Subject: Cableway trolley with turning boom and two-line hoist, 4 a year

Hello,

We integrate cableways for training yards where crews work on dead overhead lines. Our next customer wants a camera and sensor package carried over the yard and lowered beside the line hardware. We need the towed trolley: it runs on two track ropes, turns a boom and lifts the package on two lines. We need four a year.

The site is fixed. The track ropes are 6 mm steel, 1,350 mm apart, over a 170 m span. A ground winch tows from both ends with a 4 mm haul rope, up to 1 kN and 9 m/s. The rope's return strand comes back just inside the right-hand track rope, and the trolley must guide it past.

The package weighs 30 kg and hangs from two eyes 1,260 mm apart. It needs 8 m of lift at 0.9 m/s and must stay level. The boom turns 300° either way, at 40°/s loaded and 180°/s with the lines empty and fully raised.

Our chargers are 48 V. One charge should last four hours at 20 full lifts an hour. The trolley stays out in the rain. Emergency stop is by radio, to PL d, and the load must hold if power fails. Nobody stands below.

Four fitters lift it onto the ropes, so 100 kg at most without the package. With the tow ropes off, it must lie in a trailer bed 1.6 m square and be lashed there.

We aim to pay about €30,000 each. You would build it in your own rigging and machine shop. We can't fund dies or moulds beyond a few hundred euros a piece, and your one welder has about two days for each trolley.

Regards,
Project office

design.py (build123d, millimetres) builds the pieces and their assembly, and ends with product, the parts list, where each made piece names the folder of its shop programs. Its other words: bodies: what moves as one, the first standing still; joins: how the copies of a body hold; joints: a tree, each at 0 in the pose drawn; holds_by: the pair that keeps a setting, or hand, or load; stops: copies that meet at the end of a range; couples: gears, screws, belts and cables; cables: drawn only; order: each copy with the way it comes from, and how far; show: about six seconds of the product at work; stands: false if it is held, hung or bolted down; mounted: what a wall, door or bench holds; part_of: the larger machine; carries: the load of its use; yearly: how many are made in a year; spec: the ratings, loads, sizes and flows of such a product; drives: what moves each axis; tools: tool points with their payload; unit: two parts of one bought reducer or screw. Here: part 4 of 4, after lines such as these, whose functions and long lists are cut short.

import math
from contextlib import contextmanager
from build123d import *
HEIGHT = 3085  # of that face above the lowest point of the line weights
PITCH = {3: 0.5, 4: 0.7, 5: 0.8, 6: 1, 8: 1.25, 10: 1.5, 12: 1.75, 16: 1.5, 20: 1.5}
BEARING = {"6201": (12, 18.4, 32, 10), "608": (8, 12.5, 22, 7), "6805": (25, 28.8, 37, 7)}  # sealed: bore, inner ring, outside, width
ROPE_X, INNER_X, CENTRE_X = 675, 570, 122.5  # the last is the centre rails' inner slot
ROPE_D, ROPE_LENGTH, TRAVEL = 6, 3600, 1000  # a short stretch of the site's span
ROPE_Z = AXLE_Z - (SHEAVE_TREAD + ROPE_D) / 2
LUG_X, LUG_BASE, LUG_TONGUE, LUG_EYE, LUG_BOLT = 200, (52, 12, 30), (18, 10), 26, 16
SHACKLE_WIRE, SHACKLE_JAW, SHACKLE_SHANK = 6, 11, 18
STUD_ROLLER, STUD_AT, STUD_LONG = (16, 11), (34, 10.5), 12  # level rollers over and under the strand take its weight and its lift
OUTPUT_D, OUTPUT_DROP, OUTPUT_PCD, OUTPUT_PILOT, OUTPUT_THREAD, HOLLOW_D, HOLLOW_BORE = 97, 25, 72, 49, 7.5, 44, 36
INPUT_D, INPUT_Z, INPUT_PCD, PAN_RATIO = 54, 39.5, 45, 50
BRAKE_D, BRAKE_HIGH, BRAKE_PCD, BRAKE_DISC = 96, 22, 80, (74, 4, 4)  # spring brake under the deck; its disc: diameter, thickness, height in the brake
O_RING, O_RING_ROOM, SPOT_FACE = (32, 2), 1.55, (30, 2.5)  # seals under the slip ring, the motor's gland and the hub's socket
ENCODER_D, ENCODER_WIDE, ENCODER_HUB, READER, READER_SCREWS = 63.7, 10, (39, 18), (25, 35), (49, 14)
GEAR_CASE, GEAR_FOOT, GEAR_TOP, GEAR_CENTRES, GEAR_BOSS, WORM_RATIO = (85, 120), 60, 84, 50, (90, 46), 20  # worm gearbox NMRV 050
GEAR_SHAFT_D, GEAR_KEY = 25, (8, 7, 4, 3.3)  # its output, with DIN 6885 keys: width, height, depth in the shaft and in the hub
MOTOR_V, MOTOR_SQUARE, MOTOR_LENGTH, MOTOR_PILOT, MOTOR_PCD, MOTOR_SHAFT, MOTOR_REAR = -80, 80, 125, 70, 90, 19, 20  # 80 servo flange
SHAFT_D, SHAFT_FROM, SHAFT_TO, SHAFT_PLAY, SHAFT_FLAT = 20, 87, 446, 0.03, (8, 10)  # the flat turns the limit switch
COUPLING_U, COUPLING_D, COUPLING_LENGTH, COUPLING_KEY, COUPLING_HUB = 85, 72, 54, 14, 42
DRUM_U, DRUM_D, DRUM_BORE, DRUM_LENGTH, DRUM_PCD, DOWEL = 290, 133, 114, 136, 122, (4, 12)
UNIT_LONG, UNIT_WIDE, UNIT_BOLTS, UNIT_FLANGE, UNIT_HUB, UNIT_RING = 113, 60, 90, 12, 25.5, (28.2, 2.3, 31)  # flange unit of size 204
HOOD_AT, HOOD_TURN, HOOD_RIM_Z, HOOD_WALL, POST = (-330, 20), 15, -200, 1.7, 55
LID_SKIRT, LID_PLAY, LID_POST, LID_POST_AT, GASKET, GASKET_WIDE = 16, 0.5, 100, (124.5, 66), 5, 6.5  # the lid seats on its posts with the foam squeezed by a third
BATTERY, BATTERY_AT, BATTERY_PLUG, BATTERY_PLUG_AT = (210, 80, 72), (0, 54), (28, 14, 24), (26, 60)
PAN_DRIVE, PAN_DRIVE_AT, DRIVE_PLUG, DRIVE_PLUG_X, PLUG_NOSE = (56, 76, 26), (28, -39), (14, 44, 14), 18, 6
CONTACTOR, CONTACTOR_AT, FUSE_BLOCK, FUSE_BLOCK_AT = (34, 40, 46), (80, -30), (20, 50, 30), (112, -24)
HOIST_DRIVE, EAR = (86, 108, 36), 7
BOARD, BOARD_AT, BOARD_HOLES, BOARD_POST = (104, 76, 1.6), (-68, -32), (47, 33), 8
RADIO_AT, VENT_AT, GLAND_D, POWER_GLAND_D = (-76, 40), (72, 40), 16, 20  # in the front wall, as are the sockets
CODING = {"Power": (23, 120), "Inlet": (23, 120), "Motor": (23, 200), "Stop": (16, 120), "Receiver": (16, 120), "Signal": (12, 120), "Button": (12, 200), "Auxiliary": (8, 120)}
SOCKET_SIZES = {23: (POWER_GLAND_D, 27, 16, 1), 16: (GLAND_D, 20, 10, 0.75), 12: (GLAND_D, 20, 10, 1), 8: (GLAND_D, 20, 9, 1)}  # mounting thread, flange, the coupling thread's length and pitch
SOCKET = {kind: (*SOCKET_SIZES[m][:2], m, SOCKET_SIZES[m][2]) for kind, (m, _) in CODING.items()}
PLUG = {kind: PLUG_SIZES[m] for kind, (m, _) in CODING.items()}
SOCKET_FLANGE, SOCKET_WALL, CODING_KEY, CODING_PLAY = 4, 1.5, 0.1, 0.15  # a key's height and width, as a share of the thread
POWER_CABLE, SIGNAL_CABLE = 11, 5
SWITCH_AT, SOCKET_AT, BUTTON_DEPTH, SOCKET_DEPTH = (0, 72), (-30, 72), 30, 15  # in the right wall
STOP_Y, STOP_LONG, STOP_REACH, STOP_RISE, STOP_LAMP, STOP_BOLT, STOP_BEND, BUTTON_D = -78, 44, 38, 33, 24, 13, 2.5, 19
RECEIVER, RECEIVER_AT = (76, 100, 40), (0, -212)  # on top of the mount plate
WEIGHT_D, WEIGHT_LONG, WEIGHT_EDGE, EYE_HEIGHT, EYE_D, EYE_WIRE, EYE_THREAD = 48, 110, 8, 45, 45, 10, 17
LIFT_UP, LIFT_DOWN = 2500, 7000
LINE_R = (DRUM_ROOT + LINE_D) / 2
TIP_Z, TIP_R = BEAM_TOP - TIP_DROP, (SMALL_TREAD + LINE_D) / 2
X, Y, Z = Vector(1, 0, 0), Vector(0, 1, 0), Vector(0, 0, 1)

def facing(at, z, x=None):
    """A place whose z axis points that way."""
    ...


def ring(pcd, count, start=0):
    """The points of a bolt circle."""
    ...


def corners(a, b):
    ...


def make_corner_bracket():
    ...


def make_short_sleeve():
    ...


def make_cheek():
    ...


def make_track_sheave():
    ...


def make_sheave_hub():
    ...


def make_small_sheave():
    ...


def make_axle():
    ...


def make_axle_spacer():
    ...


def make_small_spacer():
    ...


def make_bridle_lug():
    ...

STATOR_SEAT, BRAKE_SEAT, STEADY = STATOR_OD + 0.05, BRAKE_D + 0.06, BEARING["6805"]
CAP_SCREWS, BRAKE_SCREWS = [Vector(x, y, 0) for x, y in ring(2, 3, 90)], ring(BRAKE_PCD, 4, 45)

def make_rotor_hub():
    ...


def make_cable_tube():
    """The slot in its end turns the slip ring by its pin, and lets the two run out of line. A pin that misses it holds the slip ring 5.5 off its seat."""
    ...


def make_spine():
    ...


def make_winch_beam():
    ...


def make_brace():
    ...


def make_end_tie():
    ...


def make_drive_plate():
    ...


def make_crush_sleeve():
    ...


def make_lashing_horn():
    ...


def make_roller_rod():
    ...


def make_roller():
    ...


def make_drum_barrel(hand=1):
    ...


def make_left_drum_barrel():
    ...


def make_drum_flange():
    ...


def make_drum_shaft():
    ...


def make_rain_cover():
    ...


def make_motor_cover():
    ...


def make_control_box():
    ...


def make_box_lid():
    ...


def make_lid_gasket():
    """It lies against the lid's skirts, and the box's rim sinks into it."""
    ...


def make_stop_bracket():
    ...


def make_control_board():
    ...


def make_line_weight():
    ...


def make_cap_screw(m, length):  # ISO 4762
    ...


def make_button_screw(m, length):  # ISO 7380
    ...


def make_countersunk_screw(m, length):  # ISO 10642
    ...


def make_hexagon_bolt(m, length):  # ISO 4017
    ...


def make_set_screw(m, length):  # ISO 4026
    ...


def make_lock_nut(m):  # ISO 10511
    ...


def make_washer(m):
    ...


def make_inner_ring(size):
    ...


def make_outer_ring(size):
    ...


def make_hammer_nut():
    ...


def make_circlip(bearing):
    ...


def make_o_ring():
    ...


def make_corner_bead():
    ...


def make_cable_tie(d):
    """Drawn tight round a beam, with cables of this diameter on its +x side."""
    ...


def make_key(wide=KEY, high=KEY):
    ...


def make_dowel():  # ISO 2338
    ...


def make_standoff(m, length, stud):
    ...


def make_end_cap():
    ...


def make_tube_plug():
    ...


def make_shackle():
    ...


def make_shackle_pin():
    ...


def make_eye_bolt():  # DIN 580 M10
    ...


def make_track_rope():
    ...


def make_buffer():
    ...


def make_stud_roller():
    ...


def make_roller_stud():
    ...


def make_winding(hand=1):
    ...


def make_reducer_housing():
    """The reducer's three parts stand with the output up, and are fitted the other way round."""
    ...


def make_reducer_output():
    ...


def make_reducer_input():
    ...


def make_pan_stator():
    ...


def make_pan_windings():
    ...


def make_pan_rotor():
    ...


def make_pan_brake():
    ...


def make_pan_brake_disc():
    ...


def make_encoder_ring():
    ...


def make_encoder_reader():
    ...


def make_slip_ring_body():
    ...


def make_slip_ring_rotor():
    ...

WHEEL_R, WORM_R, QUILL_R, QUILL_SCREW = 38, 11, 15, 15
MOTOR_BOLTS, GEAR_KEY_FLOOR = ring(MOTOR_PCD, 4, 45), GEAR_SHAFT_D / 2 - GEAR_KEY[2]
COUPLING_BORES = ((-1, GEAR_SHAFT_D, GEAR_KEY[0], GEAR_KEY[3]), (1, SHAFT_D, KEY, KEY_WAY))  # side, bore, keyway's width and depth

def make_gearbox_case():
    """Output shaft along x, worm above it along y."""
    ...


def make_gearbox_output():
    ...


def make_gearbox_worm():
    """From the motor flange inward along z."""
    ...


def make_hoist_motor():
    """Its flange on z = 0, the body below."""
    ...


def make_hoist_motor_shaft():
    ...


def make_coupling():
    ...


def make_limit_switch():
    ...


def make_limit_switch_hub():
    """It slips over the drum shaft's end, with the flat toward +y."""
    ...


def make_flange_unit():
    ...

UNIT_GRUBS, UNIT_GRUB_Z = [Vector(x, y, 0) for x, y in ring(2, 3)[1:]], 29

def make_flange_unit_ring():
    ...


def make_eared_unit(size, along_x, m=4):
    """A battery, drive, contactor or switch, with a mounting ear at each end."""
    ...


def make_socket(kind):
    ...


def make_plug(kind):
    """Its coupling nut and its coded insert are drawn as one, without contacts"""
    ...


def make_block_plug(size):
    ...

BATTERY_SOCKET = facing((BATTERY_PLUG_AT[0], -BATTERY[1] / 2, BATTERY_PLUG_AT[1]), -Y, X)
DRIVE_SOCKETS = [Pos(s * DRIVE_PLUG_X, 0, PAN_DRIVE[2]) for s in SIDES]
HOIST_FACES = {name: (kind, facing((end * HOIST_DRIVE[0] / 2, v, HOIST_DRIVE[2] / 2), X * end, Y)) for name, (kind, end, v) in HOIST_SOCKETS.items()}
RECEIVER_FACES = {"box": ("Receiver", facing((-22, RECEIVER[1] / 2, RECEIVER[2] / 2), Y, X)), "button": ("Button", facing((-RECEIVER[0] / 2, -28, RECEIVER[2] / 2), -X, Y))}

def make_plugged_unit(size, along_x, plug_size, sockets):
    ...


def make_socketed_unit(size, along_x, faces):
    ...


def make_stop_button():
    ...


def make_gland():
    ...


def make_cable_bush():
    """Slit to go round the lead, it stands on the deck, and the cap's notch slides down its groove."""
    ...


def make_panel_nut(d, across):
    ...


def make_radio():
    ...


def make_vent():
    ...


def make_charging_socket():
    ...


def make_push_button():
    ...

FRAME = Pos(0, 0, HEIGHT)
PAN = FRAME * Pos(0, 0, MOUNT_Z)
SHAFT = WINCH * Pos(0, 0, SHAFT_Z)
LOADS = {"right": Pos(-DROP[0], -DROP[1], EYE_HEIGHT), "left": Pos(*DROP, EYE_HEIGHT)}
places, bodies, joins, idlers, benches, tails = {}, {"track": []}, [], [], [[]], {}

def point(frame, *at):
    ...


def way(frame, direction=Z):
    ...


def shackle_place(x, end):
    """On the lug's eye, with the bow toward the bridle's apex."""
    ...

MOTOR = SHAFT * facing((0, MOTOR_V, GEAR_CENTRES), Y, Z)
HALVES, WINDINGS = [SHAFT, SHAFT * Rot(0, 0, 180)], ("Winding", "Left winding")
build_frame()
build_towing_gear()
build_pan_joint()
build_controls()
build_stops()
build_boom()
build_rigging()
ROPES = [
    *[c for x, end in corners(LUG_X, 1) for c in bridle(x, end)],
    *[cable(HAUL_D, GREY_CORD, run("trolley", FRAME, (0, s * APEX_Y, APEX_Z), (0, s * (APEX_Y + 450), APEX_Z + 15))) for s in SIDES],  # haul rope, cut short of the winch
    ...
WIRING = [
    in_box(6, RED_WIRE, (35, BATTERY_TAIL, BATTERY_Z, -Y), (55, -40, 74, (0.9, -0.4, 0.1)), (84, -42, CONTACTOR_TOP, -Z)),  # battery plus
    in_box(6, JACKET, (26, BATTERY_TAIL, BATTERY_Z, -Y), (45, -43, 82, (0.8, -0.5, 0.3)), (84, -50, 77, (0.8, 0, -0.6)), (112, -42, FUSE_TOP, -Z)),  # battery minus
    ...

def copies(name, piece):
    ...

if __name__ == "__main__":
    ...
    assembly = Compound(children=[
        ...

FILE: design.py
        *copies("Spine", make_spine()),  # Spine
        *copies("Winch beam", make_winch_beam()),  # Winch beam
        *copies("Brace", make_brace()),  # Brace
        *copies("End tie", make_end_tie()),  # End tie
        *copies("Drive plate", make_drive_plate()),  # Drive plate
        *copies("Cheek", make_cheek()),  # Cheek
        *copies("Short sleeve", make_short_sleeve()),  # Short sleeve
        *copies("Axle spacer", make_axle_spacer()),  # Axle spacer
        *copies("Small spacer", make_small_spacer()),  # Small spacer
        *copies("Rotor hub", make_rotor_hub()),  # Rotor hub
        *copies("Cable tube", make_cable_tube()),  # Cable tube
        *copies("Crush sleeve", make_crush_sleeve()),  # Crush sleeve
        *copies("Lashing horn", make_lashing_horn()),  # Lashing horn
        *copies("Drum barrel", make_drum_barrel()),  # Drum barrel
        *copies("Left drum barrel", make_left_drum_barrel()),  # Left drum barrel
        *copies("Drum flange", make_drum_flange()),  # Drum flange
        *copies("Axle", make_axle()),  # Axle
        *copies("Drum shaft", make_drum_shaft()),  # Drum shaft
        *copies("Roller rod", make_roller_rod()),  # Roller rod
        *copies("Line weight", make_line_weight()),  # Line weight
        *copies("Control box", make_control_box()),  # Control box
        *copies("Box lid", make_box_lid()),  # Box lid
        *copies("Stop bracket", make_stop_bracket()),  # Stop bracket
        *copies("Bridle lug", make_bridle_lug()),  # Bridle lug
        *copies("Track sheave", make_track_sheave()),  # Track sheave
        *copies("Sheave hub", make_sheave_hub()),  # Sheave hub
        *copies("Small sheave", make_small_sheave()),  # Small sheave
        *copies("Roller", make_roller()),  # Roller
        *copies("Rain cover", make_rain_cover()),  # Rain cover
        *copies("Motor cover", make_motor_cover()),  # Motor cover
        *copies("Control board", make_control_board()),  # Control board
        *copies("Lid gasket", make_lid_gasket()),  # Lid gasket
        *copies("Screw M6x12", make_cap_screw(6, 12)),  # Screw M6x12
        *copies("Button screw M6x55", make_button_screw(6, 55)),  # Button screw M6x55
        *copies("Lock nut M6", make_lock_nut(6)),  # Lock nut M6
        *copies("Lock nut M12", make_lock_nut(12)),  # Lock nut M12
        *copies("Button screw M8x55", make_button_screw(8, 55)),  # Button screw M8x55
        *copies("Lock nut M8", make_lock_nut(8)),  # Lock nut M8
        *copies("Button screw M8x90", make_button_screw(8, 90)),  # Button screw M8x90
        *copies("Washer M6", make_washer(6)),  # Washer M6
        *copies("Screw M6x50", make_cap_screw(6, 50)),  # Screw M6x50
        *copies("Screw M8x50", make_cap_screw(8, 50)),  # Screw M8x50
        *copies("Button screw M8x40", make_button_screw(8, 40)),  # Button screw M8x40
        *copies("Screw M6x55", make_cap_screw(6, 55)),  # Screw M6x55
        *copies("Screw M6x16", make_cap_screw(6, 16)),  # Screw M6x16
        *copies("Screw M3x8", make_cap_screw(3, 8)),  # Screw M3x8
        *copies("Screw M4x8", make_cap_screw(4, 8)),  # Screw M4x8
        *copies("Screw M4x16", make_cap_screw(4, 16)),  # Screw M4x16
        *copies("Screw M4x20", make_cap_screw(4, 20)),  # Screw M4x20
        *copies("Screw M5x20", make_cap_screw(5, 20)),  # Screw M5x20
        *copies("Set screw M4x6", make_set_screw(4, 6)),  # Set screw M4x6
        *copies("Screw M3x12", make_cap_screw(3, 12)),  # Screw M3x12
        *copies("Button screw M4x8", make_button_screw(4, 8)),  # Button screw M4x8
        *copies("Screw M6x20", make_cap_screw(6, 20)),  # Screw M6x20
        *copies("Screw M6x18", make_cap_screw(6, 18)),  # Screw M6x18
        *copies("Screw M4x12", make_cap_screw(4, 12)),  # Screw M4x12
        *copies("Screw M3x6", make_cap_screw(3, 6)),  # Screw M3x6
        *copies("Sealing washer M4", make_washer(4)),  # Sealing washer M4
        *copies("Screw M6x10", make_cap_screw(6, 10)),  # Screw M6x10
        *copies("Countersunk screw M8x30", make_countersunk_screw(8, 30)),  # Countersunk screw M8x30
        *copies("Set screw M6x5", make_set_screw(6, 5)),  # Set screw M6x5
        *copies("Set screw M6x8", make_set_screw(6, 8)),  # Set screw M6x8
        *copies("Set screw M6x12", make_set_screw(6, 12)),  # Set screw M6x12
        *copies("Screw M6x60", make_cap_screw(6, 60)),  # Screw M6x60
        *copies("Washer M10", make_washer(10)),  # Washer M10
        *copies("Bolt M10x25", make_hexagon_bolt(10, 25)),  # Bolt M10x25
        *copies("Button screw M6x30", make_button_screw(6, 30)),  # Button screw M6x30
        *copies("Button screw M4x20", make_button_screw(4, 20)),  # Button screw M4x20
        *copies("Button screw M4x25", make_button_screw(4, 25)),  # Button screw M4x25
        *copies("Washer M4", make_washer(4)),  # Washer M4
        *copies("Screw M6x65", make_cap_screw(6, 65)),  # Screw M6x65
        *copies("Screw M4x35", make_cap_screw(4, 35)),  # Screw M4x35
        *copies("Lock nut M4", make_lock_nut(4)),  # Lock nut M4
        *copies("Screw M6x70", make_cap_screw(6, 70)),  # Screw M6x70
        *copies("Button screw M6x12", make_button_screw(6, 12)),  # Button screw M6x12
        *copies("Button screw M4x10", make_button_screw(4, 10)),  # Button screw M4x10
        *copies("Bearing 6201 inner ring", make_inner_ring("6201")),  # Bearing 6201 inner ring
        *copies("Bearing 6201 outer ring", make_outer_ring("6201")),  # Bearing 6201 outer ring
        *copies("Bearing 608 inner ring", make_inner_ring("608")),  # Bearing 608 inner ring
        *copies("Bearing 608 outer ring", make_outer_ring("608")),  # Bearing 608 outer ring
        *copies("Bearing 6805 inner ring", make_inner_ring("6805")),  # Bearing 6805 inner ring
        *copies("Bearing 6805 outer ring", make_outer_ring("6805")),  # Bearing 6805 outer ring
        *copies("Stud roller", make_stud_roller()),  # Stud roller
        *copies("Roller stud", make_roller_stud()),  # Roller stud
        *copies("Corner bracket", make_corner_bracket()),  # Corner bracket
        *copies("Hammer nut", make_hammer_nut()),  # Hammer nut
        *copies("Circlip 32", make_circlip("6201")),  # Circlip 32
        *copies("Circlip 22", make_circlip("608")),  # Circlip 22
        *copies("O-ring", make_o_ring()),  # O-ring
        *copies("Corner bead", make_corner_bead()),  # Corner bead
        *copies("Cable tie", make_cable_tie(SIGNAL_CABLE)),  # Cable tie
        *copies("Motor cable tie", make_cable_tie(POWER_CABLE)),  # Motor cable tie
        *copies("Key", make_key()),  # Key
        *copies("Gearbox key", make_key(*GEAR_KEY[:2])),  # Gearbox key
        *copies("Dowel", make_dowel()),  # Dowel
        *copies("Board standoff", make_standoff(3, BOARD_POST, 6)),  # Board standoff
        *copies("Lid post", make_standoff(4, LID_POST, 8)),  # Lid post
        *copies("Cover post", make_standoff(6, POST, 10)),  # Cover post
        *copies("End cap", make_end_cap()),  # End cap
        *copies("Tube plug", make_tube_plug()),  # Tube plug
        *copies("Shackle", make_shackle()),  # Shackle
        *copies("Shackle pin", make_shackle_pin()),  # Shackle pin
        *copies("Eye bolt", make_eye_bolt()),  # Eye bolt
        *copies("Track rope", make_track_rope()),  # Track rope
        *copies("Buffer", make_buffer()),  # Buffer
        *copies("Winding", make_winding(1)),  # Winding
        *copies("Left winding", make_winding(-1)),  # Left winding
        *copies("Reducer housing", make_reducer_housing()),  # Reducer housing
        *copies("Reducer output", make_reducer_output()),  # Reducer output
        *copies("Reducer input", make_reducer_input()),  # Reducer input
        *copies("Pan stator", make_pan_stator()),  # Pan stator
        *copies("Pan windings", make_pan_windings()),  # Pan windings
        *copies("Pan rotor", make_pan_rotor()),  # Pan rotor
        *copies("Pan brake", make_pan_brake()),  # Pan brake
        *copies("Pan brake disc", make_pan_brake_disc()),  # Pan brake disc
        *copies("Encoder reader", make_encoder_reader()),  # Encoder reader
        *copies("Encoder ring", make_encoder_ring()),  # Encoder ring
        *copies("Slip ring body", make_slip_ring_body()),  # Slip ring body
        *copies("Slip ring rotor", make_slip_ring_rotor()),  # Slip ring rotor
        *copies("Gearbox case", make_gearbox_case()),  # Gearbox case
        *copies("Gearbox output", make_gearbox_output()),  # Gearbox output
        *copies("Gearbox worm", make_gearbox_worm()),  # Gearbox worm
        *copies("Hoist motor", make_hoist_motor()),  # Hoist motor
        *copies("Hoist motor shaft", make_hoist_motor_shaft()),  # Hoist motor shaft
        *copies("Coupling", make_coupling()),  # Coupling
        *copies("Limit switch", make_limit_switch()),  # Limit switch
        *copies("Limit switch hub", make_limit_switch_hub()),  # Limit switch hub
        *copies("Flange unit", make_flange_unit()),  # Flange unit
        *copies("Flange unit ring", make_flange_unit_ring()),  # Flange unit ring
        *copies("Battery", make_plugged_unit(BATTERY, True, BATTERY_PLUG, [BATTERY_SOCKET])),  # Battery
        *copies("Battery plug", make_block_plug(BATTERY_PLUG)),  # Battery plug
        *copies("Pan drive", make_plugged_unit(PAN_DRIVE, False, DRIVE_PLUG, DRIVE_SOCKETS)),  # Pan drive
        *copies("Drive plug", make_block_plug(DRIVE_PLUG)),  # Drive plug
        *copies("Hoist drive", make_socketed_unit(HOIST_DRIVE, False, HOIST_FACES)),  # Hoist drive
        *copies("Stop receiver", make_socketed_unit(RECEIVER, True, RECEIVER_FACES)),  # Stop receiver
        *copies("Contactor", make_eared_unit(CONTACTOR, False)),  # Contactor
        *copies("Fuse block", make_eared_unit(FUSE_BLOCK, False)),  # Fuse block
        *copies("Radio", make_radio()),  # Radio
        *copies("Power gland", make_gland()),  # Power gland
        *copies("Power socket", make_socket("Power")),  # Power socket
        *copies("Power plug", make_plug("Power")),  # Power plug
        *copies("Signal socket", make_socket("Signal")),  # Signal socket
        *copies("Signal plug", make_plug("Signal")),  # Signal plug
        *copies("Inlet plug", make_plug("Inlet")),  # Inlet plug
        *copies("Motor socket", make_socket("Motor")),  # Motor socket
        *copies("Motor plug", make_plug("Motor")),  # Motor plug
        *copies("Stop socket", make_socket("Stop")),  # Stop socket
        *copies("Stop plug", make_plug("Stop")),  # Stop plug
        *copies("Receiver plug", make_plug("Receiver")),  # Receiver plug
        *copies("Button plug", make_plug("Button")),  # Button plug
        *copies("Auxiliary socket", make_socket("Auxiliary")),  # Auxiliary socket
        *copies("Auxiliary plug", make_plug("Auxiliary")),  # Auxiliary plug
        *copies("Vent", make_vent()),  # Vent
        *copies("Charging socket", make_charging_socket()),  # Charging socket
        *copies("Cable bush", make_cable_bush()),  # Cable bush
        *copies("Gland nut", make_panel_nut(GLAND_D, 20)),  # Gland nut
        *copies("Socket nut", make_panel_nut(POWER_GLAND_D, 24)),  # Socket nut
        *copies("Stop button", make_stop_button()),  # Stop button
        *copies("Stop lamp", make_push_button()),  # Stop lamp
        *copies("Main switch", make_push_button()),  # Main switch
        *copies("Button nut", make_panel_nut(BUTTON_D, 22)),  # Button nut
    ])


# ---------------------------------------------------------------- product
def made(name, material, finish):
    return name, {"folder": name.lower().replace(" ", "_"), "material": material, "finish": finish}


def bought(name, what, material, finish, grams, **more):
    return name, {"bought": what, "material": material, "finish": finish, "grams": grams, **more}


def threads(m, spans, male=False, pitch=None):
    return [{"male": male, "d": m, "pitch": pitch or PITCH[m], "from": list(a), "to": list(b)} for a, b in spans]


def coupling_pitch(kind):
    return SOCKET_SIZES[CODING[kind][0]][3]


def coupling_threads(faces):
    """The male threads of round sockets on these faces of a piece."""
    return [t for kind, at in faces for t in threads(SOCKET[kind][2], [[point(at, 0, 0, SOCKET_FLANGE + z) for z in (0, SOCKET[kind][3])]], True, coupling_pitch(kind))]


def standard(name):
    """Screws, nuts and washers are named for their standard and size."""
    kind, _, size = name.rpartition(" ")
    finish = "black plastic" if kind == "Sealing washer" else "stainless steel" if kind in ("Lock nut", "Washer", "Bolt") else BLACK_ZINC
    return name, {"bought": f"{STANDARDS[kind]} {size}", "finish": finish}


# Screws without a lock nut are set with threadlocker, and shackle pins are moused with wire
STANDARDS = {"Screw": "ISO4762", "Button screw": "ISO7380", "Countersunk screw": "ISO10642", "Bolt": "ISO4017", "Set screw": "ISO4026", "Lock nut": "ISO10511", "Washer": "ISO7089", "Sealing washer": "NYLON"}
AL, EXTRUDED, FOLDED, STAINLESS, ACETAL = "aluminium 6061-T6", "aluminium 6063-T6", "aluminium 5052-H32", "stainless steel 304", "acetal (POM)"
BLACK, ANODISED, BLACK_ZINC, BRIGHT = "#1d1c1e paint", "#1d1c1e anodised", "#2a2a2c zinc", "aluminium"
REDUCER, TORQUE_MOTOR = "strain wave reducer, hollow unit 32, 50 to 1, 76 N m, bore 36", "frameless torque motor 100 x 15, bore 62, 2.4 N m, Hall sensors"
ENCODER, SLIP_RING = "magnetic encoder ring and reader 64, bore 25, absolute 18 bit", "capsule slip ring 48 V, 2 x 30 A and 6 x 2 A, with 11 mm leads and a drive pin 3 on its shaft, IP65"
PAN_BRAKE, STUD = "spring-applied hollow brake 96 x 22, 2.5 N m, coil 48 V 8 W, bore 60 with two flats", "stud roller 16 x 11 with M6 x 12 stud and hexagon socket, caged needles, gap seals, 25000 rpm, stainless"
CAM_SWITCH = "geared cam limit switch 1 to 30, four positive-opening changeover contacts 48 V 2 A, hub for a 20 shaft with flat, potted with its lead, IP65"
FEED, STOP_LINK = "M23 hybrid connector, coding 1, 2 x 30 A and 8 signal contacts", "M16 connector, 8 contacts, 60 V 3 A"
CONNECTORS = {  # what it is, the plug's contacts, grams of socket and plug
    "Power": (FEED, "male", 45, 95), "Inlet": (FEED, "female", 45, 95), "Motor": ("M23 motor connector, coding 2, 4 x 30 A and 8 signal contacts", "male", 45, 95),
    "Stop": (STOP_LINK, "male", 22, 24), "Receiver": (STOP_LINK, "female", 22, 24), "Signal": ("M12 connector, A-coded, 8 contacts, 30 V 2 A", "male", 18, 14),
    "Button": ("M12 connector, B-coded, 5 contacts, 60 V 4 A", "male", 18, 14), "Auxiliary": ("M8 connector, 3 contacts, 60 V 3 A", "male", 15, 7)}
GEARBOX = "worm gearbox size 50, 20 to 1, 72 N m, with its double output shaft 25 cut to 166 long"
SERVO = "servo motor 48 V 600 W, 80 flange, 1.9 N m, 3000 rpm, with 3.2 N m brake 48 V 11 W, multi-turn absolute encoder, potted leads and four M4 in its end cover"
FLANGE_UNIT, SHACKLE = "two-bolt cast flange with 204 insert ball bearing, bore 20, tapped for two M6 set screws", "dee shackle 6 mm with screw pin, stainless"
BUTTONS = {"Main switch": "latching push button 19 mm, flush, 5 A, potted with its lead, IP67", "Stop lamp": "signal lamp 19 mm, flush, LED 48 V 20 mA, potted with its lead, IP67"}
PIECES = dict([
    *[made(name, EXTRUDED, ANODISED) for name in ("Outer rail", "Cross member", "Upper member", "Inner rail", "Centre rail", "Cage rail")],
    *[made(name, AL, ANODISED) for name in ("Corner plate", "Tie bar", "Lashing plate", "Long sleeve", "Backing plate", "Guide plate", "Mount plate", "Pan housing", "Pan hub", "Pan cap",
                                            "Boom plate", "Tip block", "Tip cheek", "Gearbox plate", "Cage plate", "Guide block", "Rod spacer", "Roller stay")],
    *[made(name, AL, BLACK) for name in ("Spine", "Winch beam", "Brace", "End tie", "Drive plate")],
    *[made(name, AL, BRIGHT) for name in ("Cheek", "Sheave hub", "Short sleeve", "Axle spacer", "Small spacer", "Rotor hub", "Cable tube", "Crush sleeve", "Lashing horn", "Drum barrel", "Left drum barrel", "Drum flange")],
    *[made(name, STAINLESS, "stainless steel") for name in ("Axle", "Drum shaft", "Roller rod", "Line weight")],
    *[made(name, FOLDED, BLACK) for name in ("Control box", "Box lid")], made("Stop bracket", FOLDED, BRIGHT),
    made("Bridle lug", STAINLESS, BLACK), made("Track sheave", "PA6", "#e4dccb plastic"), made("Small sheave", ACETAL, "#2a2a2a plastic"), made("Roller", ACETAL, "#1c2a48 plastic"),
    made("Rain cover", "ASA", "#202123 plastic"), made("Motor cover", "ASA", "#202123 plastic"), made("Control board", "FR4", "green"), made("Lid gasket", "foam", "black rubber"),
    *[standard(name) for name in places if name.rpartition(" ")[0] in STANDARDS],
    *[(f"Bearing {size} {part} ring", {"bought": f"BEARING {size}"}) for size in BEARING for part in ("inner", "outer")],
    bought("Corner bracket", "die-cast corner bracket 35 x 35 x 28 for slot 8 profile", "aluminium", BLACK, 26),
    bought("Hammer nut", "hammer nut for profile 30, slot 8, M6, steel", "mild steel", "zinc steel", 3.2, threads=threads(6, [((0, 0, 1.6), (0, 0, -4.2))])),
    bought("Circlip 32", "bore circlip DIN 472 32 x 1.2, stainless", "stainless spring steel 301", "stainless steel", 2.3, flexible=True),
    bought("Circlip 22", "bore circlip DIN 472 22 x 1, stainless", "stainless spring steel 301", "stainless steel", 1, flexible=True),
    ("O-ring", {"bought": f"ORING {O_RING[0]}x{O_RING[1]}", "material": "rubber EPDM", "finish": "black rubber"}),
    bought("Corner bead", "bead of polyurethane sealant", "rubber", "#8a8a88 plastic", 5),
    *[bought(name, "cable tie 4.8 x 200, black UV-stable nylon", "PA6", "black plastic", 1.4, flexible=True) for name in ("Cable tie", "Motor cable tie")],
    bought("Key", "parallel key DIN6885 A 6 x 6 x 20, steel C45", "steel C45", "bright steel", 5.3),
    bought("Gearbox key", "parallel key DIN6885 A 8 x 7 x 20, steel C45", "steel C45", "bright steel", 8),
    ("Dowel", {"bought": f"ISO2338 {DOWEL[0]}x{DOWEL[1]}", "finish": "stainless steel"}),
    bought("Stud roller", STUD, "stainless steel 420", "stainless steel", 10),
    bought("Roller stud", STUD, "stainless steel 420", "stainless steel", 9, threads=threads(6, [((0, 0, 0), (0, 0, -STUD_LONG))], True)),
    bought("Board standoff", "male-female hexagon standoff M3 x 8 + 6, 5.5 across flats, brass", "brass", "brass", 1.7,
           threads=threads(3, [((0, 0, -0.75), (0, 0, -6))], True) + threads(3, [((0, 0, BOARD_POST), (0, 0, BOARD_POST - 6))])),
    bought("Lid post", "male-female hexagon standoff M4 x 100 + 8, 7 across flats, brass", "brass", "nickel", 35, threads=threads(4, [((0, 0, -1.05), (0, 0, -8))], True) + threads(4, [((0, 0, LID_POST), (0, 0, LID_POST - 8))])),
    bought("Cover post", "male-female hexagon standoff M6 x 55 + 10, 10 across flats, brass", "brass", "nickel", 40, threads=threads(6, [((0, 0, -1.5), (0, 0, -10))], True) + threads(6, [((0, 0, POST), (0, 0, POST - 12))])),
    bought("End cap", "end cap for 35 x 35 profile", "PA6", "#3a3a3a plastic", 3),  # its stud is ribbed, and drawn plain
    bought("Tube plug", "tube end plug for tube 50 x 25 x 2.5", "polyethylene", "#9a9894 plastic", 6),  # its shank is ribbed, and drawn plain
    bought("Shackle", SHACKLE, "stainless steel 316", "blackened steel", 20, threads=threads(6, [((0, 0, -SHACKLE_JAW / 2), (0, 0, -SHACKLE_JAW / 2 - SHACKLE_WIRE))])),
    bought("Shackle pin", "screw pin M6 of the dee shackle", "stainless steel 316", "blackened steel", 8, threads=threads(6, [((0, 0, -SHACKLE_JAW - SHACKLE_WIRE), (0, 0, -SHACKLE_JAW - 2 * SHACKLE_WIRE))], True)),
    bought("Eye bolt", "eye bolt DIN580 M10, 230 kg, stainless A2", "stainless steel 304", "stainless steel", 93, threads=threads(10, [((0, 0, -EYE_THREAD), (0, 0, 0))], True)),
    bought("Track rope", "steel wire rope 6 mm, 7 x 19, galvanised, 23 kN", "steel", "#6d6f72 paint", 500),
    bought("Buffer", "clamp-on rope buffer for 6 mm rope, with steel face plate", "rubber", "black rubber", 520),  # two halves and their clamp screws, drawn as one
    *[bought(name, "HMPE rope 2.5 mm, heat-set, 9 kN, wound on its drum", "HMPE rope", "#cfc9b6 plastic", 46) for name in WINDINGS],
    bought("Reducer housing", REDUCER, "alloy steel", "grey steel", 3060),
    bought("Reducer output", REDUCER, "bearing steel", "bright steel", 900, threads=threads(5, [((x, y, OUTPUT_DROP), (x, y, OUTPUT_DROP - OUTPUT_THREAD)) for x, y in ring(OUTPUT_PCD, 12)])),
    bought("Reducer input", REDUCER, "alloy steel", "bright steel", 400, threads=threads(4, [((x, y, -INPUT_Z), (x, y, 4.5 - INPUT_Z)) for x, y in ring(INPUT_PCD, 6)])),
    bought("Pan stator", TORQUE_MOTOR, "laminated silicon steel", "steel", 255),
    bought("Pan windings", TORQUE_MOTOR, "copper, potted", "copper", 250),
    bought("Pan rotor", TORQUE_MOTOR, "steel ring with neodymium magnets", "nickel", 177),
    bought("Pan brake", PAN_BRAKE, "steel", "zinc steel", 560, threads=threads(4, [((x, y, BRAKE_HIGH), (x, y, BRAKE_HIGH - 10)) for x, y in BRAKE_SCREWS])),
    bought("Pan brake disc", PAN_BRAKE, "steel", "grey steel", 35),
    bought("Encoder reader", ENCODER, "zinc die casting", "zinc", 32),
    bought("Encoder ring", ENCODER, "mild steel S235", "blackened steel", 254, threads=threads(4, [(side * ENCODER_HUB[0] / 2 + Z * (ENCODER_WIDE + 4), side * STEADY[0] / 2 + Z * (ENCODER_WIDE + 4)) for side in (X, Y)])),
    bought("Slip ring body", SLIP_RING, "aluminium", BRIGHT, 240),
    bought("Slip ring rotor", SLIP_RING, "brass", "brass", 90),
    bought("Gearbox case", GEARBOX, "aluminium", "#143a5c paint", 2100, threads=threads(6, [((u, MOTOR_V, GEAR_CENTRES + z), (u, MOTOR_V + 10, GEAR_CENTRES + z)) for u, z in MOTOR_BOLTS])),
    bought("Gearbox output", GEARBOX, "steel", "bright steel", 1500),
    bought("Gearbox worm", GEARBOX, "steel", "bright steel", 450, threads=threads(6, [((-QUILL_R, 0, QUILL_SCREW), (-MOTOR_SHAFT / 2, 0, QUILL_SCREW))])),
    bought("Hoist motor", SERVO, "aluminium", BLACK, 2300, threads=threads(4, [((x, y, -MOTOR_LENGTH), (x, y, 8 - MOTOR_LENGTH)) for x, y in corners(MOTOR_REAR, MOTOR_REAR)])),
    bought("Hoist motor shaft", SERVO, "steel", "bright steel", 650),
    bought("Coupling", "roller chain coupling with cover 72 x 54, bores 25 and 20 with keyways", "steel", "#c8961e paint", 850,  # its two hubs, chain and cover are drawn as one
           threads=threads(6, [((COUPLING_D / 2, 0, s * COUPLING_KEY), (bore / 2 + deep, 0, s * COUPLING_KEY)) for s, bore, _, deep in COUPLING_BORES])),
    bought("Limit switch", CAM_SWITCH, "PA6-GF30", "black plastic", 190),
    bought("Limit switch hub", CAM_SWITCH, "aluminium", BRIGHT, 40),
    bought("Flange unit", FLANGE_UNIT, "cast iron", "#26282a paint", 388),
    bought("Flange unit ring", FLANGE_UNIT, "bearing steel 100Cr6", "bright steel", 72,
           threads=threads(6, [(side * UNIT_RING[0] / 2 + Z * UNIT_GRUB_Z, side * SHAFT_D / 2 + Z * UNIT_GRUB_Z) for side in UNIT_GRUBS])),
    bought("Battery", "lithium battery pack 48 V 10 Ah, 50 A, with protection board, thermistor, 60 A fuse, fused 3 A auxiliary output, on/off and charging inputs", "ABS", "#2b4a8a plastic", 2300),
    bought("Battery plug", "keyed battery plug, 2 x 60 A and 6 x 5 A", "PA6", "#d8b020 plastic", 20),
    bought("Pan drive", "servo drive 48 V, 12 A, peak 20 A, RS-485, BiSS, halt and safe-torque-off inputs, brake switch", "aluminium", BLACK, 180),
    bought("Drive plug", "keyed plug of the pan drive, 20 A", "PA6", "#3c8c4c plastic", 14),
    bought("Hoist drive", "servo drive 48 V, 16 A, peak 30 A, RS-485 with termination, halt and safe-torque-off inputs, a limit input for each way, brake switch and braking resistor, coded sockets, IP65", "aluminium", BLACK, 560,
           threads=coupling_threads(HOIST_FACES.values())),
    bought("Contactor", "sealed DC contactor 60 A with auxiliary contact, coil 48 V 2 W", "PA6", "#d8d8d4 plastic", 130),
    bought("Fuse block", "covered fuse block 58 V 60 A with minus bar and fuses of 30 A, 20 A and 3 A", "PA6", "black plastic", 60),

    bought("Stop receiver", "two-channel safety radio stop receiver 48 V 3 W, PL d, with input for a stop button, one instant contact, three delayed contacts that are set singly, and one for the transmitter's hold-to-run key, IP65", "PC", "#3a3a3a plastic", 280,
           threads=coupling_threads(RECEIVER_FACES.values())),
    bought("Stop button", "emergency stop station, red mushroom 40, latching, turn to release, two positive-opening contacts, potted with its lead, IP65", "PC", "#c0281e plastic", 130),
    # Radio, gland, vent, sockets, switch and lamp each come with a rubber ring under the flange, which is drawn as part of it
    bought("Radio", "radio modem 5 V 0.2 A with stub aerial, M16 stud, IP67", "ABS", "black plastic", 35, threads=threads(GLAND_D, [((0, 0, 0), (0, 0, -8))], True)),
    bought("Power gland", f"cable gland M20 x 1.5, black nylon, IP68, tightened on a cable of {POWER_CABLE}", "PA6", "black plastic", 11, threads=threads(POWER_GLAND_D, [((0, 0, 0), (0, 0, -8))], True)),
    *[bought(f"{kind} socket", f"female panel socket of an {what}, IP67", "nickel brass", "nickel", grams,
             threads=threads(SOCKET[kind][0], [((0, 0, 0), (0, 0, -8))], True) + coupling_threads([(kind, Pos())])) for kind, (what, _, grams, _) in CONNECTORS.items() if f"{kind} socket" in places],
    *[bought(f"{kind} plug", f"{gender} cable plug of an {what}, IP67", "zinc die casting" if SOCKET[kind][0] == POWER_GLAND_D else "TPU", "black plastic", grams,
             threads=threads(SOCKET[kind][2], [((0, 0, 0), (0, 0, PLUG[kind][2] + 1))], pitch=coupling_pitch(kind))) for kind, (what, gender, _, grams) in CONNECTORS.items()],
    bought("Vent", "membrane vent plug M16 x 1.5, nylon, IP68", "PA6", "black plastic", 4, threads=threads(GLAND_D, [((0, 0, 0), (0, 0, -8))], True)),
    bought("Charging socket", "panel socket 60 V 4 A with lead and screw cap, M16 stud, IP67", "nickel brass", "nickel", 28, threads=threads(GLAND_D, [((0, 0, 0), (0, 0, -SOCKET_DEPTH))], True)),
    bought("Cable bush", "slit slide-in grommet for a notch 8 wide, wall 5, cable 5", "rubber EPDM", "black rubber", 1),
    bought("Gland nut", "gland lock nut M16 x 1.5, nylon", "PA6", "black plastic", 1, threads=threads(GLAND_D, [((0, 0, 0), (0, 0, 4))])),
    bought("Socket nut", "gland lock nut M20 x 1.5, brass", "nickel brass", "nickel", 6, threads=threads(POWER_GLAND_D, [((0, 0, 0), (0, 0, 4))])),
    *[bought(name, what, "stainless steel 304", "stainless steel", 25, threads=threads(BUTTON_D, [((0, 0, 0), (0, 0, -16))], True, 1)) for name, what in BUTTONS.items()],
    bought("Button nut", "panel nut M19 x 1", "nickel brass", "nickel", 4, threads=threads(BUTTON_D, [((0, 0, 0), (0, 0, 4))], pitch=1)),
])


def hinge(name, on, at, **more):
    return {"name": name, "type": "hinge", "on": on, "moves": name, "at": point(at, 0, 0, 0), "axis": way(at), **more}


DRUM_AXIS, LIFT_PER_DEGREE = SHAFT * facing((0, 0, 0), X), math.radians(LINE_R)
product = {
    "name": "Two-rope flying trolley with slewing twin-drum hoist",
    "yearly": 4,
    "pieces": PIECES,
    "bodies": bodies,
    "joins": joins,
    "joints": [
        {"name": "travel", "type": "slide", "on": "track", "moves": "trolley", "at": point(FRAME, ROPE_X, 0, ROPE_Z), "axis": [0, 1, 0], "range": [-TRAVEL, TRAVEL], "holds_by": "load"},
        {**hinge("boom", "trolley", PAN, range=[-355, 355]), "name": "pan"},
        hinge("pan rotor", "trolley", PAN),
        hinge("drums", "boom", DRUM_AXIS, range=[round(-LIFT_UP / LIFT_PER_DEGREE), round(LIFT_DOWN / LIFT_PER_DEGREE)]),
        hinge("worm", "boom", MOTOR),
        *[{"name": f"{side} lift", "type": "cord", "on": "boom", "moves": f"{side} load", "at": point(at, 0, 0, HEIGHT + TIP_Z - EYE_HEIGHT), "axis": [0, 0, -1], "range": [-LIFT_UP, LIFT_DOWN]} for side, at in LOADS.items()],
        *[hinge(name, carrier, at) for name, carrier, at in idlers],
    ],
    "stops": [{"joint": "travel", "at": s * TRAVEL, "between": [f"Cheek-{2 * k - 1}", f"Buffer-{k}"]} for s, k in ((-1, 1), (1, 2))],
    "couples": [
        {"follows": "pan rotor", "drive": "pan", "ratio": -PAN_RATIO, "between": ["Reducer input-1", "Reducer output-1"], "unit": True},
        {"follows": "worm", "drive": "drums", "ratio": WORM_RATIO, "between": ["Gearbox worm-1", "Gearbox output-1"], "unit": True},
        *[{"follows": f"{side} lift", "drive": "drums", "ratio": round(LIFT_PER_DEGREE, 4), "drum": f"{winding}-1"} for side, winding in zip(LOADS, WINDINGS)],
        *[{"follows": f"track sheave {k}", "drive": "travel", "between": [f"Track sheave-{k}", f"Track rope-{1 + (k > 2)}"], "friction": True} for k in (1, 2, 3, 4)],
    ],
    "drives": [
        # With a load on the lines, or with the bare weights let down, the controller holds pan to 45 degrees a second, reached in 0.75 s or more; a start and a stop then swing the lines 16 degrees at most
        # Full speed is released only with no load and the weights fully raised, and is reached in 2.5 s or more
        {"joint": "pan", "by": ["Pan stator-1", "Pan rotor-1"], "rated": 76, "peak": 160, "speed": 180, "brake": True},  # the reducer's rating; peak 4.3 N m at 20 A x 50 x 0.75; 1500 rpm
        {"joint": "drums", "by": ["Hoist motor-1", "Hoist motor shaft-1"], "rated": 30, "peak": 57, "speed": 900, "brake": True},  # 1.9 N m x 20 x 0.79; peak at the drive's 30 A
    ],
    "tools": [{"on": f"Eye bolt-{2 * k + 2}", "at": point(at, 0, 0, EYE_WIRE - EYE_HEIGHT), "payload_kg": 15} for k, at in enumerate(LOADS.values())],  # 30 kg on the two lines
    "carries": [{"on": ["Eye bolt-2", "Eye bolt-4"], "newtons": 300}],
    "cables": ROPES + WIRING,  # ring lugs and the plugs in the board's sockets are left off
    "order": benches[0],
    "stands": False,
    "mounted": ["Track rope-1", "Track rope-2"],  # anchored and tensioned at the span's ends; drawn level and without sag
    "part_of": "cableway with anchors and a ground winch",
    "spec": {
        "grams": 86000,
        "volts": 48,
        "loads": [{"on": f"Bridle lug-{k + 1}", "newtons": 520, "way": way(shackle_place(x, end), X)} for k, (x, end) in enumerate(corners(LUG_X, 1))],  # 1 kN of haul on each bridle
    },
    "show": [
        {"move": {"travel": -450, "drums": -900}, "seconds": 1.6},
        {"move": {"travel": 600, "pan": 60, "drums": -1500}, "seconds": 2.6},
        {"move": {"travel": 0, "pan": 0, "drums": 0}, "seconds": 2.6},
    ],
}
